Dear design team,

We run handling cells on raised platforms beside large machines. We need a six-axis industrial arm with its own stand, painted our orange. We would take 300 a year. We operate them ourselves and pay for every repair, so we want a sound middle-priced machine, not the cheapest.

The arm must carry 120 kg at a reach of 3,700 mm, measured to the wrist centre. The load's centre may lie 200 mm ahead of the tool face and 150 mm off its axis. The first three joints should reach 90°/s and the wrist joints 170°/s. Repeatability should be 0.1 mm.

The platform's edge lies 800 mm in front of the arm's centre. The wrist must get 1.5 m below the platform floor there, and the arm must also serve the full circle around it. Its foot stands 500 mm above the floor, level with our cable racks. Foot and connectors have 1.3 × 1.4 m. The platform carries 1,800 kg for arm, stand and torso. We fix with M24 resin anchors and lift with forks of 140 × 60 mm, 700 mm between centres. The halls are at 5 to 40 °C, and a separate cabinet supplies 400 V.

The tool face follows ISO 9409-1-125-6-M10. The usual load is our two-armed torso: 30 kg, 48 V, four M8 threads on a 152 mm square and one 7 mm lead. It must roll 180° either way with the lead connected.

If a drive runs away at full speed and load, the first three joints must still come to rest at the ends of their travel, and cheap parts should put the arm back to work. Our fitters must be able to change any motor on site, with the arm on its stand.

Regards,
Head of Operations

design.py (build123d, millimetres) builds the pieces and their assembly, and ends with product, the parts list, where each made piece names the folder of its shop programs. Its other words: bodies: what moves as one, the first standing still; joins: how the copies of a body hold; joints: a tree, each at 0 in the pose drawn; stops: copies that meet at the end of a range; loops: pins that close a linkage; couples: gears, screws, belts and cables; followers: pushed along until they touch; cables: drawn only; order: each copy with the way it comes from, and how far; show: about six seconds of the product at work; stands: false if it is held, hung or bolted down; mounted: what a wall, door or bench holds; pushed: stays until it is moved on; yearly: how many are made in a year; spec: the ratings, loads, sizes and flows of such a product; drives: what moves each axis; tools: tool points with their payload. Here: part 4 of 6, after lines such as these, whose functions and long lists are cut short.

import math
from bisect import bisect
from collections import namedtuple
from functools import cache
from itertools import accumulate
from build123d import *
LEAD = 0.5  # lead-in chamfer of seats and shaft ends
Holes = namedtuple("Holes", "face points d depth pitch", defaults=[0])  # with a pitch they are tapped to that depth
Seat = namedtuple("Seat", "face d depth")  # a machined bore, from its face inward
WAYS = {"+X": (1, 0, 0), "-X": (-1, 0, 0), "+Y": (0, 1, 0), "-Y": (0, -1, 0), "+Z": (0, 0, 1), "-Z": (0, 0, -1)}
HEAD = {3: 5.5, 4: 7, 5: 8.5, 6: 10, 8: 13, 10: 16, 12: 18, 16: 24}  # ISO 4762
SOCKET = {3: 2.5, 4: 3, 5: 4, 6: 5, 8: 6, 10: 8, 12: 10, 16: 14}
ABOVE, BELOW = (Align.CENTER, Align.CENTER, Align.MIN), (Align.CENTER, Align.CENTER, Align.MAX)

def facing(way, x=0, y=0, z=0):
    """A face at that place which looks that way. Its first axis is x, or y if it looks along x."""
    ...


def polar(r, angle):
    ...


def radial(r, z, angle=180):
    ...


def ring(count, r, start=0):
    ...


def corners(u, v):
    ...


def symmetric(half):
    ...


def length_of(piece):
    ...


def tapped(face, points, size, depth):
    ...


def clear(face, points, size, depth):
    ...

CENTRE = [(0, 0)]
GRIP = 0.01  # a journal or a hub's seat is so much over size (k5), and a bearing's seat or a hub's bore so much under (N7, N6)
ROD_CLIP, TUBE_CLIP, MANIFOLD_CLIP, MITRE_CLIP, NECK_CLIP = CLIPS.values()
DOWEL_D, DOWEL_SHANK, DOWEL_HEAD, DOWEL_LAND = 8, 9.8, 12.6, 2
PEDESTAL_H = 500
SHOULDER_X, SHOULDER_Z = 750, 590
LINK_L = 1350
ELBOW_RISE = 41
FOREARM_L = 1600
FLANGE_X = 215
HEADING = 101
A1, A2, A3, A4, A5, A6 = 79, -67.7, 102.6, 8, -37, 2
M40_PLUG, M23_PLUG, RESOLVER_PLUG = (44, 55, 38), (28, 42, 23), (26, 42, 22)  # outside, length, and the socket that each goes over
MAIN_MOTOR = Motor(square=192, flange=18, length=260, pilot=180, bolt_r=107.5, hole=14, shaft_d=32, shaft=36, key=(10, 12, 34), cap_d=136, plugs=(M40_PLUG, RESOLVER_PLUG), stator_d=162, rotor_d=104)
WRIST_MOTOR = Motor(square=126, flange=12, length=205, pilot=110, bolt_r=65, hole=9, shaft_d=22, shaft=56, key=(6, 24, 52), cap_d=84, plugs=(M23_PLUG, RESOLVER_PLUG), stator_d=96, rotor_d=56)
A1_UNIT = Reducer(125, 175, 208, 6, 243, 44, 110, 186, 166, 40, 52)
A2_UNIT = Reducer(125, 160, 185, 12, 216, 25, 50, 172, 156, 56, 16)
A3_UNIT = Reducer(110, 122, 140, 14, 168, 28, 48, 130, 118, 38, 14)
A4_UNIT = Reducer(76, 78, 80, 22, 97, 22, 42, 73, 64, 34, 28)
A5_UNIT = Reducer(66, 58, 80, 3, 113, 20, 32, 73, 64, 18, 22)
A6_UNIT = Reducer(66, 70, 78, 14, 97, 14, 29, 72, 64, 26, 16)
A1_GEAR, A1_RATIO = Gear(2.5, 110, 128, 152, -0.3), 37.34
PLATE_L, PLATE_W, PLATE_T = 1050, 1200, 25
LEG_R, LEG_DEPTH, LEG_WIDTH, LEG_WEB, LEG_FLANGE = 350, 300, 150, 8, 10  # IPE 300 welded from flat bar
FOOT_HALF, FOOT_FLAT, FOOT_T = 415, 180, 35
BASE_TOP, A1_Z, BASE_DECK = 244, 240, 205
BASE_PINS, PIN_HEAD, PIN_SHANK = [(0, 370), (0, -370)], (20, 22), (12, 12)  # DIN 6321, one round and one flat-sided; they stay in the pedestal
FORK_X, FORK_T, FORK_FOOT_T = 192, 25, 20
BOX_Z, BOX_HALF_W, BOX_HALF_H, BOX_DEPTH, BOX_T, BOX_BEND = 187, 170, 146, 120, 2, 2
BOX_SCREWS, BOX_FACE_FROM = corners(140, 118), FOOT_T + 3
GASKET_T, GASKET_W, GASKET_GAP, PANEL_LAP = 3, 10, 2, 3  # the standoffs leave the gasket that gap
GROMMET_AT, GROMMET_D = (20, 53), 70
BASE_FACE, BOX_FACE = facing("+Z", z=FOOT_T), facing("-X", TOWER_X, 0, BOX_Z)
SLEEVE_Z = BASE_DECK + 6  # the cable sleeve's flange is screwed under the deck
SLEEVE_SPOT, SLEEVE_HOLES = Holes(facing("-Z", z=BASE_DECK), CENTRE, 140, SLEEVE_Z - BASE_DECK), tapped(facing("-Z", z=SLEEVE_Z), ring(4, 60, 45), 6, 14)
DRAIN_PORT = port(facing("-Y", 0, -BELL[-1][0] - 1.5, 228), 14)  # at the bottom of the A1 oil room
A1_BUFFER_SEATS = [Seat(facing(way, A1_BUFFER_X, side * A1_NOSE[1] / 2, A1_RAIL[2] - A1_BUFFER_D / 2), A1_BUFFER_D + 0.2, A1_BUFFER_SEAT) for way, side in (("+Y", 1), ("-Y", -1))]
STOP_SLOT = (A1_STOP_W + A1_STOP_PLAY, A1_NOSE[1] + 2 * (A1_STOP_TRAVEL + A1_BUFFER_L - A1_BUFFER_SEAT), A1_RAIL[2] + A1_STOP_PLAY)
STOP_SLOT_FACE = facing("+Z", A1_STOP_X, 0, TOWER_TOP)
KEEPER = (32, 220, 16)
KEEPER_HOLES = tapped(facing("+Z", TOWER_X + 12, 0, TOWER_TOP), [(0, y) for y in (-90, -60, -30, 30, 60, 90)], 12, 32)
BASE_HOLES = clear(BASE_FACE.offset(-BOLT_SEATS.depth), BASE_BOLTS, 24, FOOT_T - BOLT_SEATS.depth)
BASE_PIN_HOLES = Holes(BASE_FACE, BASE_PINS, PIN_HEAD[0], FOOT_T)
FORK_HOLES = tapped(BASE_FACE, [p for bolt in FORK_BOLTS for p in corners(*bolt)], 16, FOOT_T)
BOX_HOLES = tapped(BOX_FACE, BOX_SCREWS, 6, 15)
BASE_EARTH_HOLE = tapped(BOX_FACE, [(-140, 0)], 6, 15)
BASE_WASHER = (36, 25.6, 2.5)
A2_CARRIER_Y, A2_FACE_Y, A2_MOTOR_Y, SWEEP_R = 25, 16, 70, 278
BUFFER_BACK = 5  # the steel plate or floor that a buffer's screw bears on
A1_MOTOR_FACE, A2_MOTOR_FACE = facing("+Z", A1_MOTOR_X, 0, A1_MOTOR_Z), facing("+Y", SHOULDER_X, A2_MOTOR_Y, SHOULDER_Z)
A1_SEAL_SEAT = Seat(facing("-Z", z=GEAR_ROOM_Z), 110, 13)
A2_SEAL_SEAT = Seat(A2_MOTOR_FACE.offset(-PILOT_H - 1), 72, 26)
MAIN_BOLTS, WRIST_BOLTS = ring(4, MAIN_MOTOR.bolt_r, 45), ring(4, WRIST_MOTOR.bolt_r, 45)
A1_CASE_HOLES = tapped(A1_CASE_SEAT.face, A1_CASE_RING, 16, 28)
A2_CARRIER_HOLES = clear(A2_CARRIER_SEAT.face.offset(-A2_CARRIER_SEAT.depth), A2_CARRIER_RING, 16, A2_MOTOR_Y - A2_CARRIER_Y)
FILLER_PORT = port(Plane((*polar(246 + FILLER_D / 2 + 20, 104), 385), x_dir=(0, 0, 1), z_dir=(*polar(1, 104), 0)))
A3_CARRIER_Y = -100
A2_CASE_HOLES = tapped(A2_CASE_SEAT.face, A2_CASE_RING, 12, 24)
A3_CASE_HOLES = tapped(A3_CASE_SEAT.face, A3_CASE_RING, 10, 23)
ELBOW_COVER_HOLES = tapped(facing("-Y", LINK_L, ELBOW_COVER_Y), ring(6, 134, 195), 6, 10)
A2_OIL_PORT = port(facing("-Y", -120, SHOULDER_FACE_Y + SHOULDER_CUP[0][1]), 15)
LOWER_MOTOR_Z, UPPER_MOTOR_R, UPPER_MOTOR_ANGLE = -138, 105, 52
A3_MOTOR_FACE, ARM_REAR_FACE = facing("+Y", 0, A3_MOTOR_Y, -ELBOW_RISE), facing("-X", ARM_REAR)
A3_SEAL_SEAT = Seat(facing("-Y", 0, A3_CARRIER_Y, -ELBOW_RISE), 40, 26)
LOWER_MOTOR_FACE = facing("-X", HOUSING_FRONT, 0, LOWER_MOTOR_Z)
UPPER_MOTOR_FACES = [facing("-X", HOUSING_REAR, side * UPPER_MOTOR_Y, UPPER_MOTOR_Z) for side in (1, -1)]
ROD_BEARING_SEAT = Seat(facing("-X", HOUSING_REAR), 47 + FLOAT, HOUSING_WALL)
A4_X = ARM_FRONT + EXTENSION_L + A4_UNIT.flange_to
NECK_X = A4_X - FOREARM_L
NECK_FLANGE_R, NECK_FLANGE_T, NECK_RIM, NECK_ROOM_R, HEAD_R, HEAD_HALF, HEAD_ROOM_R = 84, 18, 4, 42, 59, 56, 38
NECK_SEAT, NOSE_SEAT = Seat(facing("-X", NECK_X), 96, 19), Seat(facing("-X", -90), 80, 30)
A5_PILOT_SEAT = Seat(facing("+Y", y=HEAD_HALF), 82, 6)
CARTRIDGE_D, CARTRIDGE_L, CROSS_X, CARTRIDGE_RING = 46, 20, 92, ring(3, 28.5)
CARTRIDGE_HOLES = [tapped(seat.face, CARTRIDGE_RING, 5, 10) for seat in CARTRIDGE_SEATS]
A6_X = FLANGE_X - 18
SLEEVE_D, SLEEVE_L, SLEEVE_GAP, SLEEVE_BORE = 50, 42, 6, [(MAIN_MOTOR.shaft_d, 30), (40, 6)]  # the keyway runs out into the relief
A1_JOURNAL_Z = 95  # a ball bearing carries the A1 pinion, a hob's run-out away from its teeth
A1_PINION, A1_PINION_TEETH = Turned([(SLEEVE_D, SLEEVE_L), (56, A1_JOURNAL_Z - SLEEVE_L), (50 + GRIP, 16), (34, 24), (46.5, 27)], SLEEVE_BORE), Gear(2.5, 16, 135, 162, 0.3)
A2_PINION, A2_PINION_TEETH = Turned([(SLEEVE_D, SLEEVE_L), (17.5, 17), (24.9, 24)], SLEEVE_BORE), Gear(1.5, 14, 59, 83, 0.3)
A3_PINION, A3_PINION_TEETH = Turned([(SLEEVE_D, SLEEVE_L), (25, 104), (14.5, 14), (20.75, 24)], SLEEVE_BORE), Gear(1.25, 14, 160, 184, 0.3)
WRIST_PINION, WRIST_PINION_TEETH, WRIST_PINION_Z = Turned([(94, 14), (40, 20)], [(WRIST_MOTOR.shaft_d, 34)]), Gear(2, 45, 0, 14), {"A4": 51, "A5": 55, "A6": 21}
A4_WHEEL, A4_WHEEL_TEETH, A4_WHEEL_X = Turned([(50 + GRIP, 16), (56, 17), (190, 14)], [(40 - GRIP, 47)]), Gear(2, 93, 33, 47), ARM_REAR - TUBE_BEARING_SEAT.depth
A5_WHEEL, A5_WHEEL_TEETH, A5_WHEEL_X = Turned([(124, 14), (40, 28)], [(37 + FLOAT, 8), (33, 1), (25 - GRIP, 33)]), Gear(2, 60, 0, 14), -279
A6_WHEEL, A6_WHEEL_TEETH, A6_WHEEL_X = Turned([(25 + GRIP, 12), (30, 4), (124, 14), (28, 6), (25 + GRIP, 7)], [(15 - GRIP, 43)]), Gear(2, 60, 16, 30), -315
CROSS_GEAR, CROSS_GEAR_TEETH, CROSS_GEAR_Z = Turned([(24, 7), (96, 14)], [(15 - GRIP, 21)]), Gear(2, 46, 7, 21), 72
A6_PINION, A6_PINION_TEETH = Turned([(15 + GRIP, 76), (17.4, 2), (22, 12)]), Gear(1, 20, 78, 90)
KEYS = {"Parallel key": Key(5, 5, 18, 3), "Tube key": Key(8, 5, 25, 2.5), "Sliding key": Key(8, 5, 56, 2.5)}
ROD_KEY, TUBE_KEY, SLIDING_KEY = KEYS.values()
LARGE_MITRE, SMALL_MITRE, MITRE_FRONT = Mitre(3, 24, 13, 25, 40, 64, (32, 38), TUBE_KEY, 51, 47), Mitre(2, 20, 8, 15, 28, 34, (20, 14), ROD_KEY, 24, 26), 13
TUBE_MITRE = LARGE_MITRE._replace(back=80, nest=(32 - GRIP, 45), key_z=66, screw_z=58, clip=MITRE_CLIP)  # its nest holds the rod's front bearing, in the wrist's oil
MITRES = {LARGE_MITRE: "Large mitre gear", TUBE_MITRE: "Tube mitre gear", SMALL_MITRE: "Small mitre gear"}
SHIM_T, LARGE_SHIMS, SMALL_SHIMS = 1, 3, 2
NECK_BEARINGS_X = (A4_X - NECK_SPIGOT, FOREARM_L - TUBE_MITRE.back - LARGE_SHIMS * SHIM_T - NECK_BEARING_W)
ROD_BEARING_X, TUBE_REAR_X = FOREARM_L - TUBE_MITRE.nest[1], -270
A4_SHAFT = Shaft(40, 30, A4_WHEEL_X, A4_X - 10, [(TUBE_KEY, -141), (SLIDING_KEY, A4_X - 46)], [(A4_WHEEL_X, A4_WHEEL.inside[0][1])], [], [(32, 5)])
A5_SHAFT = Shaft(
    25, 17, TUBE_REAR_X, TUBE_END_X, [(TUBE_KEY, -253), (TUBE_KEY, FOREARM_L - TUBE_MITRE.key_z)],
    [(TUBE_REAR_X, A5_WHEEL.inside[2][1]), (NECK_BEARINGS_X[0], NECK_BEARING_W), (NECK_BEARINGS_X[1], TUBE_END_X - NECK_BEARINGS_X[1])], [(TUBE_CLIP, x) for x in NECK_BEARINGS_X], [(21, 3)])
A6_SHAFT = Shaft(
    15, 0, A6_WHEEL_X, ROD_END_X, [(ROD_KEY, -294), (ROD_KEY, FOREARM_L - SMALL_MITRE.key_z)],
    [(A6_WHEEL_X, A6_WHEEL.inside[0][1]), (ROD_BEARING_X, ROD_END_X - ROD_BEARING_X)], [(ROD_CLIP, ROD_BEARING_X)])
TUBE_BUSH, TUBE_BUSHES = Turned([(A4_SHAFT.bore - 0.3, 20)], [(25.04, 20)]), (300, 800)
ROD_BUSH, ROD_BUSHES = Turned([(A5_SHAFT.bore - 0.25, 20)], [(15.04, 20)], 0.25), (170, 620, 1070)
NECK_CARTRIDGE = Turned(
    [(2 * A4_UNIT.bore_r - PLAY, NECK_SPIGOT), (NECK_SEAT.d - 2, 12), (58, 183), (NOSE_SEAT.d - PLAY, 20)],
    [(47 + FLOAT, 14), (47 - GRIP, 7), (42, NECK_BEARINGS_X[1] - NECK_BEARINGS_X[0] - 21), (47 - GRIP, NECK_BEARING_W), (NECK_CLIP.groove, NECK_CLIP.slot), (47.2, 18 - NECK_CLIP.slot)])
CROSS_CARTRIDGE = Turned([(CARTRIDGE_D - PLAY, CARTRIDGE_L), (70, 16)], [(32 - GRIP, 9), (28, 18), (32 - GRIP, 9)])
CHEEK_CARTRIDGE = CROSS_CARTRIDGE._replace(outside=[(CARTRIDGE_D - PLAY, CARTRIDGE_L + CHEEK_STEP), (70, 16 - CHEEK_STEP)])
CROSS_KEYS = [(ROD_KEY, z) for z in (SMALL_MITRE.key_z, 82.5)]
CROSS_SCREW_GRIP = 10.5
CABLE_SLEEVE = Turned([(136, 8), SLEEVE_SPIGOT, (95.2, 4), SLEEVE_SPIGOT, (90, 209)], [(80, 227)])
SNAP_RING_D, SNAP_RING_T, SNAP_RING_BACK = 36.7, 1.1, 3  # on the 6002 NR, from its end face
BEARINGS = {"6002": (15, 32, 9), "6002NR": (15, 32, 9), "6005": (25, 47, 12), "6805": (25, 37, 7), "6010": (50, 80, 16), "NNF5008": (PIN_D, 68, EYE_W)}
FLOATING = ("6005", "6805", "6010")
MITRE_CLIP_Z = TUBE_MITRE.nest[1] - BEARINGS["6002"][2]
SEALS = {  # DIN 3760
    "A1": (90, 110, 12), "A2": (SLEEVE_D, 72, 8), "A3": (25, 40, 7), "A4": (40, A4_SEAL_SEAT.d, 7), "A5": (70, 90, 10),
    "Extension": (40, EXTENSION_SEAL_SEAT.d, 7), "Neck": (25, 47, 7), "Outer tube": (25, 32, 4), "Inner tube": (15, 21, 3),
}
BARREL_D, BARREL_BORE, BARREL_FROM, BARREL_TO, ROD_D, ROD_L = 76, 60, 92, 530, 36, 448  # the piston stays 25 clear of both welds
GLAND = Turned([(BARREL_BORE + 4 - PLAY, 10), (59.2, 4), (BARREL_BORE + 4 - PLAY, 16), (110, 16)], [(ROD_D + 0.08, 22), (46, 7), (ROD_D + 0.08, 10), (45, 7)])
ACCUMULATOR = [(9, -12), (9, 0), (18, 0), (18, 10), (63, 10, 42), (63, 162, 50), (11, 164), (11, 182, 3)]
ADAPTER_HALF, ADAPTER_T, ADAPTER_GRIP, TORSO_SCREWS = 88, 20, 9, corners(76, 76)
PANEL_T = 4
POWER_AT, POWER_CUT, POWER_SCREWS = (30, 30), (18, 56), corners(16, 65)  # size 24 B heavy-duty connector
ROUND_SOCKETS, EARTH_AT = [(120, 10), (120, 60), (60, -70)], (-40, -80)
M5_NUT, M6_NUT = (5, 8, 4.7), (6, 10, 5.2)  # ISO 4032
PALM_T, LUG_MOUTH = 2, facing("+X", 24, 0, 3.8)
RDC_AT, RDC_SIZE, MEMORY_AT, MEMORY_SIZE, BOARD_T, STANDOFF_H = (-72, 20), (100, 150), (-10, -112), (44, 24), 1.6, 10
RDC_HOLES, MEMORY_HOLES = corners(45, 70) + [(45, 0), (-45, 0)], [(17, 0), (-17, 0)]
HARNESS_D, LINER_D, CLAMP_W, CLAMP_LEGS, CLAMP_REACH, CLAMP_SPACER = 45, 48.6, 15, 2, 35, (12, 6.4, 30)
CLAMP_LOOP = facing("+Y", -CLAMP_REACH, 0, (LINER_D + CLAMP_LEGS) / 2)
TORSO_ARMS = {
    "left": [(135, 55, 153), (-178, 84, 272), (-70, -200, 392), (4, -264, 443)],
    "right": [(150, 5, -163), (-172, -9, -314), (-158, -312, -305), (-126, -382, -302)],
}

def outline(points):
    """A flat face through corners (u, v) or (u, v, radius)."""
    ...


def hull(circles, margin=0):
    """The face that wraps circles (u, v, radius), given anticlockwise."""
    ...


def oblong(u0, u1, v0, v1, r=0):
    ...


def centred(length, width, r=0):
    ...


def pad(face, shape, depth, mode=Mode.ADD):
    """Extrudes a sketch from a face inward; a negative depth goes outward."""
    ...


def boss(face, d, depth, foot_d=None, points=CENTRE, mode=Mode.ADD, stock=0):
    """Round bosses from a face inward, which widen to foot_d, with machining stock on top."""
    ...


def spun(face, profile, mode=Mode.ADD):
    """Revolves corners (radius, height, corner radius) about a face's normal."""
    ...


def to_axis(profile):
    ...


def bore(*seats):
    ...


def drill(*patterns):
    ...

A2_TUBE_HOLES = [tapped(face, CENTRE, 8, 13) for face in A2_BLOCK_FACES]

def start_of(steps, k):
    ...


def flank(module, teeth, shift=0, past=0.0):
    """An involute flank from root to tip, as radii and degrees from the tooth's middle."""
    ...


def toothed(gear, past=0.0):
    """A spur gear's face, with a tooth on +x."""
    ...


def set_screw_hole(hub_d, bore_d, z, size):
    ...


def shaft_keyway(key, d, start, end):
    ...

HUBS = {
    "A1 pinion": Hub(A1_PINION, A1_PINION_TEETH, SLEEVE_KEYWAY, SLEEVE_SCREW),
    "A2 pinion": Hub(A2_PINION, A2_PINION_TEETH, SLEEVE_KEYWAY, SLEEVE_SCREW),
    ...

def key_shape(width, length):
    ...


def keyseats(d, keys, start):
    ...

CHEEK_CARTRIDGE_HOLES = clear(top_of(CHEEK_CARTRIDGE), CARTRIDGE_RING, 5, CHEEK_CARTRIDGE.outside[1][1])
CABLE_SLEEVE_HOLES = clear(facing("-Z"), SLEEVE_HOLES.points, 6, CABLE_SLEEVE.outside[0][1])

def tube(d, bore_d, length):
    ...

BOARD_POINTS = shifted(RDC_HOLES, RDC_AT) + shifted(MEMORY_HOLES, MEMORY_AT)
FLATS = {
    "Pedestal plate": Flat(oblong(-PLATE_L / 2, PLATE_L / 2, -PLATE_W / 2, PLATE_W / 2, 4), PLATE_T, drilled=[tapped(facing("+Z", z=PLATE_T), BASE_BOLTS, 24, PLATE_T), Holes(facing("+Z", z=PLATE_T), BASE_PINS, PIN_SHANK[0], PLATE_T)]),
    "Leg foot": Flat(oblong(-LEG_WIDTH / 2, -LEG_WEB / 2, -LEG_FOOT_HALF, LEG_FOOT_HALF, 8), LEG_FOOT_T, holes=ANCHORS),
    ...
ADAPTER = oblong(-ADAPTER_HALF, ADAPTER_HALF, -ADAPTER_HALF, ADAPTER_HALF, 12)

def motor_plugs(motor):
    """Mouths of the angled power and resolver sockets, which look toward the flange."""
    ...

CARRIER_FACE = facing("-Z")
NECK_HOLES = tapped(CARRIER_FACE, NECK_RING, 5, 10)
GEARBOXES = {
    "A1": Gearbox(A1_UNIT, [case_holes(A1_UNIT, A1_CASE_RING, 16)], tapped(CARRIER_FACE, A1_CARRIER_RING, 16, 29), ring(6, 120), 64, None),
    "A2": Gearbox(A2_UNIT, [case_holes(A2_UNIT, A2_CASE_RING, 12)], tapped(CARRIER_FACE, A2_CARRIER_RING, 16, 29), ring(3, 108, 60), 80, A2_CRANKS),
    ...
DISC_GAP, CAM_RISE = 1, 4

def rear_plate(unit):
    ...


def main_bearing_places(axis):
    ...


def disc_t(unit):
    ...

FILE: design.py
def make_reducer_disc(axis):
    unit, _, _, posts, post_d, cranks = GEARBOXES[axis]
    with BuildPart() as disc:
        Cylinder(unit.race_r - 0.5, disc_t(unit), align=ABOVE)
        drill(Holes(CARRIER_FACE, CENTRE, 2 * (unit.bore_r + CAM_RISE), disc_t(unit)), Holes(CARRIER_FACE, posts, post_d + 3, disc_t(unit)))
        if cranks:
            drill(Holes(CARRIER_FACE, ring(cranks.count, cranks.r), cranks.d + 0.1, disc_t(unit)))
    return disc.part


def make_reducer_crank(axis):
    unit, cranks = GEARBOXES[axis].unit, GEARBOXES[axis].cranks
    with BuildPart() as crank:
        pad(Plane.XY.offset(cranks.gear.end), toothed(cranks.gear), cranks.gear.end - cranks.gear.start)
        boss(facing("+Z", z=unit.length), cranks.d, unit.length - cranks.gear.start + 1)
    return crank.part


def cams(unit):
    boss(Plane.XY.offset(rear_plate(unit) - 0.05), 2 * (unit.bore_r + CAM_RISE) - 0.1, rear_plate(unit) - unit.front - 0.1)


def make_a1_centre_gear():
    with BuildPart() as gear:
        pad(Plane.XY.offset(A1_GEAR.end), toothed(A1_GEAR), A1_GEAR.end - A1_GEAR.start)
        boss(Plane.XY.offset(A1_GEAR.end), 2 * A1_UNIT.bore_r - 0.1, A1_GEAR.end - 20)
        cams(A1_UNIT)
        boss(Plane.XY.offset(A1_GEAR.end), CABLE_SLEEVE.outside[-1][0] + 3, A1_GEAR.end, mode=Mode.SUBTRACT)
    return gear.part


def make_a4_input_sleeve():
    with BuildPart() as sleeve:
        rear, way = Plane.XY.offset(A4_UNIT.length), shaft_keyway(SLIDING_KEY, A4_SHAFT.d, 0, A4_UNIT.length)
        boss(rear, 2 * A4_UNIT.bore_r - 0.1, A4_UNIT.length - 6)
        cams(A4_UNIT)
        bore(Seat(rear, A4_SHAFT.d, A4_UNIT.length))
        pad(rear, oblong(0, way.to, -way.w / 2, way.w / 2), way.end, Mode.SUBTRACT)
    return sleeve.part


def make_a5_input_shaft():
    r, stub, shoulder = A5_UNIT.bore_r - 0.05, (LARGE_MITRE.bore + GRIP) / 2, LARGE_MITRE.back - HEAD_HALF
    with BuildPart() as shaft:
        spun(Plane.XY, to_axis([(stub - 1, -19), (stub, -18), (stub, shoulder), (r, shoulder), (r, A5_UNIT.length)]))
        cams(A5_UNIT)
        keyseats(LARGE_MITRE.bore, [(LARGE_MITRE.key, LARGE_MITRE.key_z)], HEAD_HALF)
    return shaft.part


# ---------------------------------------------------------------- bought: standard parts


def mitre_screw(mitre):
    return set_screw_hole(mitre.hub_d, mitre.bore, mitre.screw_z, 4)


def make_mitre_gear(mitre):
    """A straight bevel gear of 45 degrees, its apex at the origin and a tooth on +x."""
    m, virtual, lean = mitre.module, mitre.teeth * math.sqrt(2), math.sqrt(0.5)
    cone = m * virtual / 2
    toe = 1 - mitre.face / cone

    def on_back_cone(rise, share=1.0):
        return (cone + rise) * lean * share, (cone - rise) * lean * share

    root, side = flank(m, virtual, past=0.3)
    half = [polar(r, 180 / virtual - a) for r, a in [(root, side[0][1])] * (side[0][0] > root) + side]
    gap = [(on_back_cone(u - cone)[0], way * v, on_back_cone(u - cone)[1]) for way in (1, -1) for u, v in half[::way]]
    heel, front = on_back_cone(-2 * m), on_back_cone(-2 * m, toe)
    with BuildPart() as gear:
        spun(Plane.XY, to_axis([front, on_back_cone(m, toe), on_back_cone(m), heel, (mitre.hub_d / 2, heel[1]), (mitre.hub_d / 2, mitre.back)]))
        with Locations(*[Rot(0, 0, 360 * (k + 0.5) / mitre.teeth) for k in range(mitre.teeth)]):
            add(Solid.make_loft([Wire.make_polygon([Vector(p) * share for p in gap]) for share in (toe - 0.03, 1.03)], True), mode=Mode.SUBTRACT)
        boss(facing("+Z", z=mitre.nest[1]), *mitre.nest, mode=Mode.SUBTRACT)
        if mitre.clip:
            bore(Seat(facing("-Z", z=front[1]), mitre.nest[0], 2 * LEAD))
            boss(facing("+Z", z=MITRE_CLIP_Z), mitre.clip.groove, mitre.clip.slot, mode=Mode.SUBTRACT)
        bore(Seat(facing("+Z", z=mitre.back), mitre.bore - GRIP, mitre.back))
        keyway = shaft_keyway(mitre.key, mitre.bore, 0, mitre.back)
        pad(facing("+Z", z=mitre.back), oblong(0, keyway.to, -keyway.w / 2, keyway.w / 2), mitre.back, Mode.SUBTRACT)
        drill(mitre_screw(mitre))
    return gear.part


def make_parallel_key(size):
    with BuildPart() as key:
        extrude(key_shape(size.w, size.length), amount=size.h, dir=WAYS["+Z"])
    return key.part


def make_bearing_ring(number, outer):
    """Balls or rollers, cage and seals are drawn as part of the outer ring"""
    d, od, width = BEARINGS[number]
    race, rim = (d + (od - d) * share for share in (0.32, 0.72))
    track, ball = Plane.XY.offset(width / 2), (od - d) / 7  # where a bearing floats, only its balls hold its outer ring
    if not outer:
        with BuildPart() as inner_ring:
            add(tube(race, d, width))
            if number in FLOATING:
                spun(track, [(race / 2, -ball), (race / 2 - ball / 2, 0, 1.4 * ball), (race / 2, ball)], Mode.SUBTRACT)
        return inner_ring.part
    with BuildPart() as outer_ring:
        Cylinder(od / 2, width, align=ABOVE)
        if number.endswith("NR"):
            boss(facing("-Z", z=width - SNAP_RING_BACK), SNAP_RING_D, SNAP_RING_T)
        Cylinder(race / 2 + 0.02, width, align=ABOVE, mode=Mode.SUBTRACT)
        if number in FLOATING:
            spun(track, [(race / 2 + 0.1, -ball), (race / 2 + 0.1 - ball / 2, 0, 1.4 * ball), (race / 2 + 0.1, ball)])
        for face in (facing("-Z"), facing("+Z", z=width)):
            boss(face, *((od, 0.5) if number.startswith("NNF") else (rim, 0.4)), mode=Mode.SUBTRACT)
    return outer_ring.part

def make_shaft_seal(d, od, w):
    """The air side lies on z = 0."""
    r, h = d / 2, (od - d) / 2
    shell = [(0.93, 0), (1, 0.1), (1, 0.9), (0.93, 1), (0.76, 1), (0.72, 0.95), (0.72, 0.28)]
    lip = [(0.3, 0.28), (0.25, 0.42), (0.36, 0.56), (0.36, 0.88), (0.23, 0.95), (0, 0.72), (0.205, 0.28), (0.22, 0)]
    with BuildPart() as seal:
        spun(Plane.XY, [(r + a * h, b * w) for a, b in shell] + [(r + a * w, b * w) for a, b in lip])
    return seal.part


def make_u_cup(d, od, w):
    """The lips, which look toward the pressure, lie on z = 0."""
    r = d / 2
    with BuildPart() as seal:
        spun(Plane.XY, [(r - 0.3, 0), (r + 1.3, 0), (r + 2.5, 3.5), (od / 2 - 1.3, 0), (od / 2 + 0.3, 0), (od / 2, w), (r + 0.1, w)])
    return seal.part


def make_rod_wiper():
    r, (od, w) = ROD_D / 2, GLAND.inside[3]
    with BuildPart() as wiper:
        spun(Plane.XY, [(r + 1, 0), (od / 2, 0), (od / 2, w), (r + 2.5, w), (r + 0.8, w + 3), (r - 0.2, w + 3), (r + 1, w - 1)])
    return wiper.part


def make_o_ring(d, cord):
    with BuildPart() as o_ring:
        Torus((d + cord) / 2, cord / 2)
    return o_ring.part


def make_sealing_cap():
    with BuildPart() as cap:
        Cylinder((ROD_BEARING_SEAT.d + GRIP) / 2, 4, align=BELOW)
    return cap.part


def make_circlip(size):
    r, way, top = size.groove / 2, math.copysign(1, size.d - size.groove), Plane.XY.offset(size.t)
    lug_r = r + way * (size.lug / 2 + 0.1)
    lugs = [polar(lug_r, 180 + side * math.degrees(0.7 * size.lug / lug_r)) for side in (1, -1)]
    with BuildPart() as clip:
        spun(Plane.XY, [(r, 0), (r + way * size.band, 0), (r + way * size.band, size.t), (r, size.t)])
        pad(top, outline([(0, 0), *[(2 * u, 2 * v) for u, v in lugs]]), size.t, Mode.SUBTRACT)
        boss(top, size.lug, size.t, points=lugs)
        drill(Holes(top, lugs, 0.4 * size.lug, size.t))
    return clip.part


def make_plain_ring(sizes):
    return tube(*sizes)


def hexagon(flats):
    return outline(ring(6, flats / math.sqrt(3)))


@cache
def make_cap_screw(size, length):
    r, head = size / 2, HEAD[size] / 2
    with BuildPart() as screw:
        spun(Plane.XY, to_axis([(r - 0.5, -length), (r, 0.5 - length), (r, 0), (head, 0), (head, 0.9 * size), (head - 0.09 * size, size)]))
        pad(Plane.XY.offset(size), hexagon(SOCKET[size]), 0.55 * size, Mode.SUBTRACT)
    return screw.part


SET_SCREW_L = 6


def make_set_screw(size):
    with BuildPart() as screw:
        spun(Plane.XY, to_axis([(size / 2 - 0.6, -SET_SCREW_L), (size / 2, 0.6 - SET_SCREW_L), (size / 2, 0)]))
        pad(Plane.XY, hexagon(size / 2), 2.3, Mode.SUBTRACT)
    return screw.part


def hexagon_head(flats, high):
    pad(Plane.XY.offset(high), hexagon(flats), high)
    spun(Plane.XY, to_axis([(0.49 * flats, 0), (0.6 * flats, flats / 14), (0.6 * flats, high - flats / 14), (0.49 * flats, high)]), Mode.INTERSECT)


def make_hexagon_bolt(size, length):
    with BuildPart() as bolt:  # ISO 4017
        hexagon_head(1.5 * size, 0.625 * size)
        spun(Plane.XY, to_axis([(size / 2 - 0.6, -length), (size / 2, 0.6 - length), (size / 2, 0)]))
    return bolt.part


def make_nut(size, flats, high):
    with BuildPart() as nut:
        hexagon_head(flats, high)
        boss(Plane.XY.offset(high), size, high, mode=Mode.SUBTRACT)
    return nut.part


def make_cord_grip():
    with BuildPart() as grip:  # EN 62444 M16
        hexagon_head(19, 3.5)
        spun(Plane.XY, to_axis([(8, -8), (8, 0), (7.6, 3.5), (7.6, 5.5), (10.6, 5.5), (10.6, 20), (7.6, 25)]))
        boss(Plane.XY.offset(25), 10, 33, mode=Mode.SUBTRACT)
    return grip.part


def make_earth_lug():
    with BuildPart() as lug:
        pad(Plane.XY.offset(PALM_T), hull([(0, 0, 6), (14, 0, 2)]), PALM_T)
        boss(LUG_MOUTH, 7.4, 11)
        boss(LUG_MOUTH, 5.5, 7, mode=Mode.SUBTRACT)
        boss(Plane.XY.offset(PALM_T), 6.4, PALM_T, mode=Mode.SUBTRACT)
    return lug.part


def make_harness_clamp():
    with BuildPart() as band:  # DIN 3016, its screw at the origin
        side = CLAMP_LOOP.offset(CLAMP_W / 2)
        pad(Plane.XY.offset(CLAMP_LEGS), oblong(4 - CLAMP_REACH, CLAMP_W / 2, -CLAMP_W / 2, CLAMP_W / 2, 3), CLAMP_LEGS)
        boss(side, LINER_D + CLAMP_LEGS, CLAMP_W)
        boss(side, LINER_D, CLAMP_W, mode=Mode.SUBTRACT)
        boss(Plane.XY.offset(CLAMP_LEGS), 6.4, CLAMP_LEGS, mode=Mode.SUBTRACT)
    return band.part


def make_clamp_liner():
    with BuildPart() as liner:
        spun(CLAMP_LOOP, [(d / 2, side * (CLAMP_W / 2 + 1)) for d, side in ((HARNESS_D, -1), (LINER_D, -1), (LINER_D, 1), (HARNESS_D, 1))])
    return liner.part


def make_dowel(d, length):
    with BuildPart() as pin:
        spun(Plane.XY, to_axis([(d / 2 - 1, 0), (d / 2, 1), (d / 2, length - 1), (d / 2 - 1, length)]))
    return pin.part


def make_stepped_dowel(diamond):
    r, shank, land = DOWEL_D / 2 - GRIP, DOWEL_D / 2 + GRIP, DOWEL_LAND / 2
    with BuildPart() as pin:
        spun(Plane.XY, to_axis([(r, 0), (r, DOWEL_HEAD - 2), (r - LEAD, DOWEL_HEAD)]))
        if diamond:
            pad(Plane.XY.offset(DOWEL_HEAD), outline(symmetric([(land, -r), (r - 1, 0), (land, r)])), DOWEL_HEAD, Mode.INTERSECT)
        spun(Plane.XY, to_axis([(shank - LEAD, -DOWEL_SHANK), (shank, LEAD - DOWEL_SHANK), (shank, 0)]))
    return pin.part


def make_locating_pin(flat_sided):
    r, high, shank, deep = PIN_HEAD[0] / 2 - 0.015, PIN_HEAD[1], PIN_SHANK[0] / 2 + 0.01, PIN_SHANK[1]  # g6 and n6
    with BuildPart() as pin:
        spun(Plane.XY, to_axis([(r, 0), (r, high - 6), (r - 1.6, high)]))
        if flat_sided:
            pad(Plane.XY.offset(high), outline([(0, -8), (r, -2), (r, 2), (0, 8), (-r, 2), (-r, -2)]), high, Mode.INTERSECT)
        spun(Plane.XY, to_axis([(shank - LEAD, -deep), (shank, LEAD - deep), (shank, 0)]))
    return pin.part


def make_oil_plug():
    with BuildPart() as plug:  # DIN 906 M18 x 1.5; its taper of 1 in 16 isn't drawn
        spun(Plane.XY, to_axis([(8.1, -10), (9, -9.1), (9, -0.9), (8.1, 0)]))
        pad(Plane.XY, hexagon(8), 5, Mode.SUBTRACT)
    return plug.part


M10_STUD_END = [(4, -8), (5, -7), (5, 0)]  # ISO 9974-2, M10 x 1, with a captive seal under the collar


def make_small_plug():
    with BuildPart() as plug:
        spun(Plane.XY, to_axis([*M10_STUD_END, (7, 0), (7, 4, 0.5)]))
        pad(Plane.XY.offset(4), hexagon(5), 5, Mode.SUBTRACT)
    return plug.part


def make_charging_coupling():
    with BuildPart() as coupling:
        hexagon_head(17, 9)
        spun(Plane.XY, to_axis([*M10_STUD_END, (7, 0), (7, 16), (10, 16), (10, 37, 2)]))
    return coupling.part


def make_burst_disc():
    with BuildPart() as plug:
        hexagon_head(17, 14)
        spun(Plane.XY, to_axis(M10_STUD_END))
        boss(Plane.XY.offset(14), 6, 8, mode=Mode.SUBTRACT)
    return plug.part


def make_pressure_gauge():
    with BuildPart() as gauge:
        hexagon_head(14, 10)
        spun(Plane.XY, to_axis([*M10_STUD_END, (5, 10), (20, 10, 2), (20, 34), (18, 34), (18, 33)]))
    return gauge.part


def make_breather():
    with BuildPart() as breather:
        hexagon_head(8, 3)
        spun(Plane.XY, to_axis([(2, -5), (2.5, -4.5), (2.5, 0), (3.5, 0), (3.5, 6, 1)]))
    return breather.part


def make_grease_nipple():
    with BuildPart() as nipple:  # DIN 71412 A M6
        hexagon_head(7, 3)
        spun(Plane.XY, to_axis([(2.4, -5.5), (3, -4.9), (3, 3), (2.45, 4.4), (2.45, 5.8), (3.25, 6.8), (3.25, 7.9), (1.6, 10.5)]))
        boss(facing("-Z", z=-5.5), 2.5, 8.5, mode=Mode.SUBTRACT)
    return nipple.part


def make_buffer(length, width, high):
    with BuildPart() as buffer:
        top = Plane.XY.offset(high)
        pad(top, centred(length, width, 4), high)
        fillet(buffer.edges().group_by(Axis.Z)[-1], 3)
        drill(clear(top, CENTRE, 8, high), Holes(top, CENTRE, 14, high - BUFFER_BACK))
    return buffer.part


def make_accumulator():
    with BuildPart() as accumulator:
        spun(Plane.XY, to_axis(ACCUMULATOR))
    return accumulator.part


def make_standoff(size, flats, high, stud, deep):
    with BuildPart() as standoff:
        pad(Plane.XY.offset(high), hexagon(flats), high)
        boss(Plane.XY, size, stud)
        boss(Plane.XY.offset(high), size, deep, mode=Mode.SUBTRACT)
    return standoff.part


def make_box_grommet():
    """Its insert, which closes round each lead, isn't drawn"""
    r, lip = GROMMET_D / 2, GROMMET_D / 2 + 6
    with BuildPart() as grommet:
        spun(Plane.XY, [(LINER_D / 2, -5), (lip, -5, 2), (lip, 0), (r, 0), (r, BOX_T), (lip, BOX_T), (lip, BOX_T + 5, 2), (LINER_D / 2, BOX_T + 5)])
    return grommet.part


def make_power_connector():
    with BuildPart() as connector:
        pad(Plane.XY.offset(4), oblong(-22, 22, -70, 70, 4), 4)
        drill(clear(Plane.XY.offset(4), POWER_SCREWS, 4, 4))
        pad(Plane.XY.offset(30), oblong(-20, 20, -59, 59, 5), 30)
        pad(Plane.XY.offset(96), oblong(-21.5, 21.5, -60, 60, 8), 68)
        boss(Plane.XY.offset(122), 40, 26)
        pad(Plane.XY, oblong(-17, 17, -52, 52, 2), 16)
    return connector.part


def make_round_connector():
    with BuildPart() as connector:  # M23, in an M25 x 1.5 hole
        spun(Plane.XY, to_axis([(12.5, -8), (12.5, 0), (15, 0), (15, 5), (11.5, 5), (11.5, 16), (14, 16), (14, 36, 2)]))
    return connector.part


# ---------------------------------------------------------------- bought: the torso, from outside


CHEST, CHEST_SEAM = [(64, 134), (10, 134), (-90, 70)], 1.5


def make_torso_body():
    with BuildPart() as torso:
        pad(facing("+X", ADAPTER_T + 16), ADAPTER, 16)
        drill(TORSO_HOLES)
        pad(facing("+X", 130), oblong(-62, 72, -68, 68, 14), 100)
        pad(facing("+X", 205), oblong(-70, 88, -104, 104, 22), 95)
        chest = [(back, side * high, 10) for side, rows in ((1, CHEST), (-1, CHEST[::-1])) for back, high in rows]
        loft([facing("+X", x, 30) * outline([(y * share, z * share, r) for y, z, r in chest]) for x, share in ((196, 1), (264, 1), (296, 0.84))], ruled=True)
        pad(facing("+Y", 230, 100), centred(100, CHEST_SEAM), 8, Mode.SUBTRACT)
        pad(facing("+X", 372), oblong(-10, 50, -72, 72, 10), 80)
        pad(facing("+Y", 330, 52), oblong(-24, 24, -48, 48, 6), 22, Mode.SUBTRACT)
        for side in (1, -1):
            boss(facing("+Z" if side > 0 else "-Z", 148, 0, side * 150), 88, 60)
        pad(facing("+Y", 170, 112), oblong(-62, 62, -72, 72, 6), 30)
        boss(facing("+Y", 170, 128), 18, 18, points=[(x, z) for x in (-36, 0, 36) for z in (-45, -15, 15, 45)])
        for face, points in ((facing("+Y", 170, 115), corners(54, 64)), (facing("+Y", 334, 53), corners(24, 56))):
            boss(face, HEAD[4], 3, points=points)
    return torso.part


TORSO_HOLES = tapped(facing("-X", ADAPTER_T), TORSO_SCREWS, 8, 16)


def make_torso_head():
    with BuildPart() as head:
        pad(facing("+X", 470), oblong(-10, 44, -27, 27, 10), 98)
        boss(facing("+Z", 475, 14, 30), 66, 60)
        pad(facing("+X", 540), oblong(-30, 34, -46, 60, 16), 42)
        pad(facing("-Y", 486, -56), hull([(0, 82, 36), (0, -6, 36)]), 30)
    return head.part


def limb(start, end, sizes):
    """A rounded bar between two points, through sections (share of the way, half width, half height)."""
    way = Vector(end) - Vector(start)
    loft([Plane(Vector(start) + way * share, x_dir=way.cross(Vector(0, 0, 1)), z_dir=way) * oblong(-u, u, -v, v, 0.8 * min(u, v)) for share, u, v in sizes], ruled=True)


def seam(face, r, depth):
    """The gap round a joint's cap."""
    spun(face, [(r, 1), (r + 1.5, 1), (r + 1.5, -depth), (r, -depth)], Mode.SUBTRACT)


def make_torso_arm(side):
    shoulder, elbow, wrist, grip = TORSO_ARMS[side]
    with BuildPart() as arm:
        with Locations(shoulder):
            Sphere(52)
        limb(shoulder, elbow, [(0, 44, 44), (0.42, 45, 45), (0.44, 41, 41), (1, 36, 40)])
        spun(facing("+Z", *elbow), to_axis([(45, -52, 16), (45, 52, 16)]))
        limb(elbow, wrist, [(0, 34, 34), (0.45, 38, 38), (0.47, 35, 35), (1, 30, 30)])
        with Locations(wrist):
            Sphere(37)
        limb(wrist, grip, [(0, 24, 24), (1, 22, 22)])
        boss(facing("+Y", *grip).offset(30), 62, 60)
        for direction, at, reach, cap_r in (("+Z", elbow, 52, 27), ("-Z", elbow, 52, 27), ("+Y", grip, 30, 20), ("+Y", shoulder, 52, 34)):
            seam(facing(direction, *at).offset(reach), cap_r, 18 if at is shoulder else 2)
        add(make_torso_body(), mode=Mode.SUBTRACT)
    return arm.part


GRIPPERS = {
    "left": [(-62, 62), (-40, 76), (72, 28), (78, -20), (84, -56), (44, -62), (36, -20), (50, -6), (46, 16), (0, 22), (-20, 40)],
    "right": [(0, -20), (34, -26), (76, -26), (76, -6), (44, -6), (44, 8), (76, 8), (76, 26), (0, 24)],
}


def make_torso_gripper(side):
    face = facing("+Y", *TORSO_ARMS[side][-1])
    with BuildPart() as gripper:
        pad(face.offset(-4), outline(GRIPPERS[side]), 26)
        add(make_torso_arm(side), mode=Mode.SUBTRACT)
    return gripper.part


# ---------------------------------------------------------------- where each copy sits, and on which body

BASE = Pos(0, 0, PEDESTAL_H) * Rot(0, 0, HEADING)
COLUMN = BASE * Rot(0, 0, A1)
LINK = COLUMN * Pos(SHOULDER_X, 0, SHOULDER_Z) * Rot(0, A2, 0)
ARM = LINK * Pos(LINK_L, 0, 0) * Rot(0, A3, 0) * Pos(0, 0, ELBOW_RISE)
WRIST = ARM * Pos(FOREARM_L, 0, 0) * Rot(A4, 0, 0)
SWING = WRIST * Rot(0, A5, 0)
FLANGE = SWING * Pos(FLANGE_X, 0, 0) * Rot(A6, 0, 0)
FRAMES = {"base": BASE, "column": COLUMN, "link arm": LINK, "forearm": ARM, "wrist": WRIST, "swing": SWING, "flange": FLANGE}
FLIP = Rot(180, 0, 0)
PLACES, SCREWS = {}, {}


def on(link, face):
    return FRAMES[link] * face.location


def up(z, angle=0):
    return Pos(0, 0, z) * Rot(0, 0, angle)


def place(name, link, *locations):
    PLACES.setdefault(name, []).extend((link, location) for location in locations)


def at_holes(frame, holes, rise=0):
    return [frame * holes.face.location * Pos(u, v, rise) for u, v in holes.points]


def in_groove(frame, piece, k):
    return frame * up(start_of(piece.outside, k) + piece.outside[k][1] / 2)


def screws(name, link, frame, holes, grip, length):
    """Cap screws into tapped holes, their heads grip above the tapped face."""
    SCREWS[name] = (holes.d, length)
    place(name, link, *at_holes(frame, holes, grip))


def dowels(name, link, holes):
    """A round dowel and a diamond one, with their heads in those holes."""
    (u0, v0), (u1, v1) = holes.points
    round_seat, diamond_seat = at_holes(FRAMES[link], holes)
    place(name, link, round_seat * FLIP)
    place("Diamond dowel", link, diamond_seat * up(0, math.degrees(math.atan2(v0 - v1, u0 - u1))) * FLIP)


def bearing(number, outer_link, inner_link, location):
    place(f"Bearing {number} outer ring", outer_link, location)
    place(f"Bearing {number} inner ring", inner_link, location)


def buffers(name, link, patterns, screw="Buffer screw", length=20):
    for holes in patterns:
        place(name, link, on(link, holes.face))
        screws(screw, link, FRAMES[link], holes, BUFFER_BACK, length)


def set_screw(link, frame, holes, shaft_d):
    place(f"Set screw M{holes.d}", link, frame * radial(shaft_d / 2 + SET_SCREW_L, holes.face.origin.Z).location)


def keys(link, frame, shaft_d, seated):
    for size, z in seated:
        place(next(name for name in KEYS if KEYS[name] == size), link, frame * radial(shaft_d / 2 - size.seat, z, 0).location)


def gear(name, link, frame, shaft_d):
    place(name, link, frame)
    set_screw(link, frame, HUBS[name].screw, shaft_d)


def mitre(size, link, frame, shims=0):
    """The shims behind a mitre gear set its backlash, and pass its thrust to a bearing."""
    place(MITRES[size], link, frame)
    place("Small shim" if size is SMALL_MITRE else "Large shim", link, *[frame * up(size.back + k * SHIM_T) for k in range(shims)])
    set_screw(link, frame, mitre_screw(size), size.bore)


def meshed(phase, toward, first, second):
    """The angle at which a spur gear stands to mesh with the first, from which it lies that way."""
    return toward + 180 + (180 - (phase - toward) * first.teeth) / second.teeth


def mitred(first, frame, size):
    """The angle about frame's z at which a mitre gear meshes with the one placed at first."""
    def bearing_of(own, other):
        way = (own.inverse() * other * Pos(0, 0, 1)).position
        return math.degrees(math.atan2(way.Y, way.X))

    return bearing_of(first, frame) + bearing_of(frame, first) + 180 / size.teeth


MOTORS = {  # size, link, face, turn of the plugs, turn of the rotor
    "A1": (MAIN_MOTOR, "column", A1_MOTOR_FACE, 180, meshed(0, 0, A1_GEAR, A1_PINION_TEETH)),
    "A2": (MAIN_MOTOR, "column", A2_MOTOR_FACE, 180, 0),
    "A3": (MAIN_MOTOR, "forearm", A3_MOTOR_FACE, 180, 0),
    "A4": (WRIST_MOTOR, "forearm", LOWER_MOTOR_FACE, -90, meshed(0, 270, A4_WHEEL_TEETH, WRIST_PINION_TEETH)),
    "A5": (WRIST_MOTOR, "forearm", UPPER_MOTOR_FACES[0], 180, meshed(0, UPPER_MOTOR_ANGLE, A5_WHEEL_TEETH, WRIST_PINION_TEETH)),
    "A6": (WRIST_MOTOR, "forearm", UPPER_MOTOR_FACES[1], 180, meshed(0, 180 - UPPER_MOTOR_ANGLE, A6_WHEEL_TEETH, WRIST_PINION_TEETH)),
}
MOTOR_PARTS = ("housing", "stator", "brake", "resolver", "cap")
PLUG_NAMES = {M40_PLUG: "Main motor plug", M23_PLUG: "Wrist motor plug", RESOLVER_PLUG: "Resolver plug"}
MOTOR_PLACES = {axis: on(link, face) * FLIP * up(0, plugs) for axis, (_, link, face, plugs, _) in MOTORS.items()}
for axis, (size, link, face, _, phase) in MOTORS.items():
    kind, rotor = "Main motor" if size is MAIN_MOTOR else "Wrist motor", on(link, face) * FLIP * up(0, phase)
    for part in MOTOR_PARTS:
        place(f"{kind} {part}", link, MOTOR_PLACES[axis])
    place(f"{kind} rotor", f"{axis} rotor", rotor)
    for mouth, plug in zip(motor_plugs(size), size.plugs):
        place(PLUG_NAMES[plug], link, MOTOR_PLACES[axis] * Pos(*mouth))
    if size is MAIN_MOTOR:
        gear(f"{axis} pinion", f"{axis} rotor", rotor * up(SLEEVE_GAP), size.shaft_d)
        screws("Main motor screw", link, FRAMES[link], tapped(face, MAIN_BOLTS, 12, 0), size.flange, 35)
    else:
        seat = up(WRIST_PINION_Z[axis]) * (Pos() if axis == "A6" else FLIP)
        gear("Wrist pinion", f"{axis} rotor", rotor * seat, size.shaft_d)
        screws("Wrist motor screw", link, ARM, tapped(face, WRIST_BOLTS, 8, 0), size.flange, 25)

REDUCERS = {  # the carrier's link and place, the case's link and place
    "A1": ("base", facing("+Z", z=A1_Z), "column", facing("+Z", z=A1_Z)),
    "A2": ("column", A2_CARRIER_HOLES.face, "link arm", facing("-Y", y=A2_CARRIER_Y)),
    "A3": ("forearm", A3_SEAL_SEAT.face, "link arm", facing("-Y", LINK_L, A3_CARRIER_Y)),
    "A4": ("wrist", NECK_SEAT.face, "forearm", facing("-X", A4_X)),
    "A5": ("wrist", A5_PILOT_SEAT.face, "swing", A5_PILOT_SEAT.face),
    "A6": ("flange", facing("-X", A6_X - FLANGE_X), "swing", facing("-X", A6_X)),
}
CARRIERS = {axis: on(*row[:2]) for axis, row in REDUCERS.items()}
for axis, (link, _, case_link, case_face) in REDUCERS.items():
    unit = GEARBOXES[axis].unit
    place(f"{axis} reducer carrier", link, CARRIERS[axis])
    place(f"{axis} reducer case", case_link, on(case_link, case_face))
    place(f"{axis} main bearing", link, *[CARRIERS[axis] * up(z) for z in main_bearing_places(axis)])
    place(f"{axis} cycloid disc", link, *[CARRIERS[axis] * up(unit.front + k * (disc_t(unit) + DISC_GAP)) for k in (0, 1)])
place("A1 centre gear", "A1 gear", COLUMN * up(A1_Z))

# The wrist's three trains
LINE = ARM * facing("+X").location
for axis, shaft, wheel_x in (("A4", A4_SHAFT, A4_WHEEL_X), ("A5", A5_SHAFT, A5_WHEEL_X), ("A6", A6_SHAFT, A6_WHEEL_X)):
    place(f"{axis} shaft", f"{axis} shaft", LINE * up(shaft.rear))
    gear(f"{axis} wheel", f"{axis} shaft", LINE * up(wheel_x), shaft.d)
    keys(f"{axis} shaft", LINE, shaft.d, shaft.keys)
place("A4 input sleeve", "A4 shaft", ARM * facing("-X", A4_X).location)
place("Tube bush", "A5 shaft", *[LINE * up(x) for x in TUBE_BUSHES])
place("Rod bush", "A6 shaft", *[LINE * up(x) for x in ROD_BUSHES])
place("Outer tube seal", "A4 shaft", LINE * up(A4_SHAFT.front - 1) * FLIP)
place("Inner tube seal", "A5 shaft", LINE * up(A5_SHAFT.front) * FLIP)
SHAFT_ENDS = ARM * facing("-X", FOREARM_L).location
A5_INPUT = on("wrist", facing("+Y")) * up(0, mitred(SHAFT_ENDS, on("wrist", facing("+Y")), LARGE_MITRE))
mitre(TUBE_MITRE, "A5 shaft", SHAFT_ENDS, LARGE_SHIMS)
mitre(SMALL_MITRE, "A6 shaft", SHAFT_ENDS, SMALL_SHIMS)
mitre(LARGE_MITRE, "A5 input", A5_INPUT)
place("A5 input shaft", "A5 input", A5_INPUT * up(HEAD_HALF))
keys("A5 input", A5_INPUT, LARGE_MITRE.bore, [(LARGE_MITRE.key, LARGE_MITRE.key_z)])
CROSS_PHASE = mitred(SHAFT_ENDS, on("swing", facing("-Y")), SMALL_MITRE)
CROSSES = [on("swing", facing("-Y", x)) * up(0, phase) for x, phase in ((0, CROSS_PHASE), (CROSS_X, meshed(CROSS_PHASE, 0, CROSS_GEAR_TEETH, CROSS_GEAR_TEETH)))]
CARTRIDGES = [("Cross cartridge", "wrist", CROSS_CARTRIDGE, CROSS_SCREW_GRIP), ("Cheek cartridge", "swing", CHEEK_CARTRIDGE, CHEEK_CARTRIDGE_HOLES.depth)]
for k, ((name, link, piece, grip), cross, holes) in enumerate(zip(CARTRIDGES, CROSSES, CARTRIDGE_HOLES), 1):
    spins, cartridge = f"cross shaft {k}", on(link, holes.face) * up(-piece.outside[0][1])
    place(name, link, cartridge)
    screws("Cartridge screw", link, FRAMES[link], holes, grip, 16)
    for z in (0, length_of(CROSS_CARTRIDGE) - BEARINGS["6002"][2]):
        bearing("6002", link, spins, cartridge * up(z))
    place("Cross shaft", spins, cross * up(MITRE_FRONT))
    mitre(SMALL_MITRE, spins, cross, SMALL_SHIMS)
    place("Cross gear", spins, cross * up(CROSS_GEAR_Z))
    place("Circlip", spins, cross * up(CROSS_GEAR_Z + length_of(CROSS_GEAR)))
    keys(spins, cross, SMALL_MITRE.bore, CROSS_KEYS)
A6_PHASE = mitred(CROSSES[1], on("swing", facing("+X", CROSS_X)), SMALL_MITRE)
A6_INPUT = on("swing", facing("+X", CROSS_X)) * up(0, A6_PHASE)
place("A6 pinion", "A6 input", A6_INPUT * up(MITRE_FRONT))
mitre(SMALL_MITRE, "A6 input", A6_INPUT, SMALL_SHIMS)
keys("A6 input", A6_INPUT, SMALL_MITRE.bore, CROSS_KEYS[:1])
for number, z in (("6002", 16), ("6002NR", A6_UNIT.length + SNAP_RING_BACK - BEARINGS["6002NR"][2])):
    bearing(number, "flange", "A6 input", CARRIERS["A6"] * up(z))
FIRST_STAGES = {"A2": (A2_PINION_TEETH, 0), "A3": (A3_PINION_TEETH, 0), "A6": (A6_PINION_TEETH, A6 - A6_PHASE)}
for axis, (pinion, phase) in FIRST_STAGES.items():
    cranks = GEARBOXES[axis].cranks
    for k in range(cranks.count):
        toward = 360 * k / cranks.count
        place(f"{axis} crank", f"{axis} crank {k + 1}", CARRIERS[axis] * Pos(*polar(cranks.r, toward)) * up(0, meshed(phase, toward, pinion, cranks.gear)))
NECK_PLACE = on("wrist", facing("+X", NECK_X - NECK_CARTRIDGE.outside[0][1]))
place("Neck cartridge", "wrist", NECK_PLACE)
screws("Neck screw", "wrist", CARRIERS["A4"], NECK_HOLES, NECK_CARTRIDGE.outside[1][1], 20)
place("Neck seal", "wrist", NECK_PLACE * up(start_of(NECK_CARTRIDGE.inside, 1)))
place("Neck circlip", "wrist", NECK_PLACE * up(start_of(NECK_CARTRIDGE.inside, 4)))
for x in NECK_BEARINGS_X:
    bearing("6005", "wrist", "A5 shaft", LINE * up(x))
    place("Tube circlip", "A5 shaft", LINE * up(x - TUBE_CLIP.t))
bearing("6002", "A5 shaft", "A6 shaft", LINE * up(ROD_BEARING_X))
place("Circlip", "A6 shaft", LINE * up(ROD_BEARING_X - ROD_CLIP.t))
place("Mitre circlip", "A5 shaft", LINE * up(FOREARM_L - MITRE_CLIP_Z))
bearing("6005", "forearm", "A6 shaft", LINE * up(A6_WHEEL_X))
bearing("6805", "A5 shaft", "A6 shaft", LINE * up(A5_WHEEL_X))
bearing("6010", "forearm", "A4 shaft", LINE * up(A4_WHEEL_X))

# Pedestal and base
FLOOR, BOX = BASE * up(-PEDESTAL_H), on("base", BOX_FACE)
PANEL = BOX * up(BOX_DEPTH + GASKET_GAP)
LEGS = [FLOOR * Rot(0, 0, 45 + 90 * k) * Pos(LEG_R, 0, 0) for k in range(4)]
place("Leg web", "base", *LEGS)
place("Leg flange", "base", *[leg * Pos(0, side * (LEG_DEPTH - LEG_FLANGE) / 2, 0) for leg in LEGS for side in (1, -1)])
place("Leg foot", "base", *LEGS)
place("Pedestal plate", "base", BASE * up(-PLATE_T))
place("Base", "base", BASE)
place("Base washer", "base", *at_holes(BASE, BASE_HOLES))
place("Base bolt", "base", *at_holes(BASE, BASE_HOLES, BASE_WASHER[2]))
for name, seat in zip(("Base pin", "Flat-sided pin"), at_holes(BASE, BASE_PIN_HOLES, -FOOT_T)):
    place(name, "base", seat)

for sx, sy in corners(1, 1):
    place("Fork foot", "base", BASE * Plane((0, 0, FOOT_T + FORK_FOOT_T * (sx != sy)), x_dir=(sx, 0, 0), z_dir=(0, 0, sx * sy)).location)
    place("Fork frame", "base", BASE * Plane((sx * (FORK_X + FORK_T * (sx != sy)), 0, 0), x_dir=(0, sy, 0), z_dir=(sy, 0, 0)).location)
screws("Fork screw", "base", BASE, FORK_HOLES, FORK_FOOT_T, 50)
SLEEVE_PLACE, A1_STOP_PLACE = BASE * up(SLEEVE_Z - CABLE_SLEEVE_HOLES.depth), on("base", STOP_SLOT_FACE) * up(-STOP_SLOT[2])
place("Cable sleeve", "base", SLEEVE_PLACE)
place("Sleeve O-ring", "base", in_groove(SLEEVE_PLACE, CABLE_SLEEVE, 2))
screws("Sleeve screw", "base", BASE, SLEEVE_HOLES, CABLE_SLEEVE_HOLES.depth, 20)
place("Drain plug", "base", *at_holes(BASE, DRAIN_PORT, -1))
place("Trailing stop", "trailing stop", A1_STOP_PLACE)
place("A1 buffer", "trailing stop", *[A1_STOP_PLACE * seat.face.location * up(-seat.depth) for seat in A1_BUFFER_SEATS])
place("Stop keeper", "base", BASE)
screws("Keeper screw", "base", BASE, KEEPER_HOLES, KEEPER[2], 45)
screws("A1 carrier screw", "base", CARRIERS["A1"], GEARBOXES["A1"].carrier_holes, A1_Z - BASE_DECK, 60)
place("Junction box", "base", BOX)
place("Box spacer", "base", *at_holes(BASE, BOX_HOLES, BOX_T))
place("Connector plate", "base", PANEL)
place("Box gasket", "base", PANEL * up(-GASKET_T))
place("Box grommet", "base", BOX * Pos(*GROMMET_AT))
screws("Box screw", "base", PANEL, tapped(Plane.XY, BOX_SCREWS, 6, 0), PANEL_T, 16)
POWER_HOLES, _, _, SOCKET_HOLES = FLATS["Connector plate"].drilled
place("Power connector", "base", PANEL * Pos(*POWER_AT, PANEL_T))
screws("Connector screw", "base", PANEL, POWER_HOLES, 4, 8)
EARTH_STUD = PANEL * Pos(*EARTH_AT)
EARTH_LUGS = [EARTH_STUD * FLIP * up(0, 180), EARTH_STUD * FLIP * up(PALM_T), at_holes(BASE, BASE_EARTH_HOLE, BOX_T)[0] * up(0, -90)]
place("Earth lug", "base", *EARTH_LUGS)
screws("Earth screw", "base", EARTH_STUD * FLIP, tapped(Plane.XY, CENTRE, 6, 0), 2 * PALM_T, 25)
place("Earth nut", "base", *[EARTH_STUD * up(PANEL_T + k * M6_NUT[2]) for k in (0, 1)])
screws("Bonding screw", "base", BASE, BASE_EARTH_HOLE, BOX_T + PALM_T, 12)
place("Round connector", "base", *at_holes(PANEL, SOCKET_HOLES))
place("Standoff", "base", *[PANEL * Pos(u, v) * FLIP for u, v in BOARD_POINTS])
RDC, MEMORY = (PANEL * Pos(*spot, -STANDOFF_H) * FLIP for spot in (RDC_AT, MEMORY_AT))
place("Resolver board", "base", RDC)
place("Memory board", "base", MEMORY)
for frame, points in ((RDC, RDC_HOLES), (MEMORY, MEMORY_HOLES)):
    screws("Board screw", "base", frame, tapped(Plane.XY, points, 3, 0), BOARD_T, 6)

# Column
place("Column", "column", COLUMN)
screws("A1 case screw", "column", COLUMN, A1_CASE_HOLES, A1_UNIT.flange_to - A1_UNIT.flange_from, 90)
screws("A2 carrier screw", "column", CARRIERS["A2"], GEARBOXES["A2"].carrier_holes, A2_CARRIER_HOLES.depth, 70)
bearing("6010", "column", "A1 rotor", MOTOR_PLACES["A1"] * up(SLEEVE_GAP + A1_JOURNAL_Z))
place("A1 seal", "column", on("column", A1_SEAL_SEAT.face) * up(-A1_SEAL_SEAT.depth))
place("A2 seal", "column", on("column", A2_SEAL_SEAT.face) * up(SEALS["A2"][2] - A2_SEAL_SEAT.depth) * FLIP)
place("Oil plug", "column", *at_holes(COLUMN, FILLER_PORT))
buffers("A2 crush tube", "column", A2_TUBE_HOLES, "Crush tube screw, thread lock", 16)

# Link arm
ELBOW_COVER = on("link arm", ELBOW_COVER_HOLES.face)
place("Link arm", "link arm", LINK)
screws("A2 case screw", "link arm", LINK, A2_CASE_HOLES, A2_UNIT.flange_to - A2_UNIT.flange_from, 45)
screws("A3 case screw", "link arm", LINK, A3_CASE_HOLES, A3_UNIT.flange_to - A3_UNIT.flange_from, 40)
place("Elbow cover", "link arm", ELBOW_COVER)
for points, clamp in ((ELBOW_COVER_HOLES.points[:1], CLAMP_LEGS), (ELBOW_COVER_HOLES.points[1:], 0)):
    screws("Elbow cover screw", "link arm", LINK, ELBOW_COVER_HOLES._replace(points=points), FLATS["Elbow cover"].t + clamp, 20)
place("Oil plug", "link arm", *at_holes(LINK, A2_OIL_PORT), *at_holes(ELBOW_COVER, FLATS["Elbow cover"].drilled[1]))
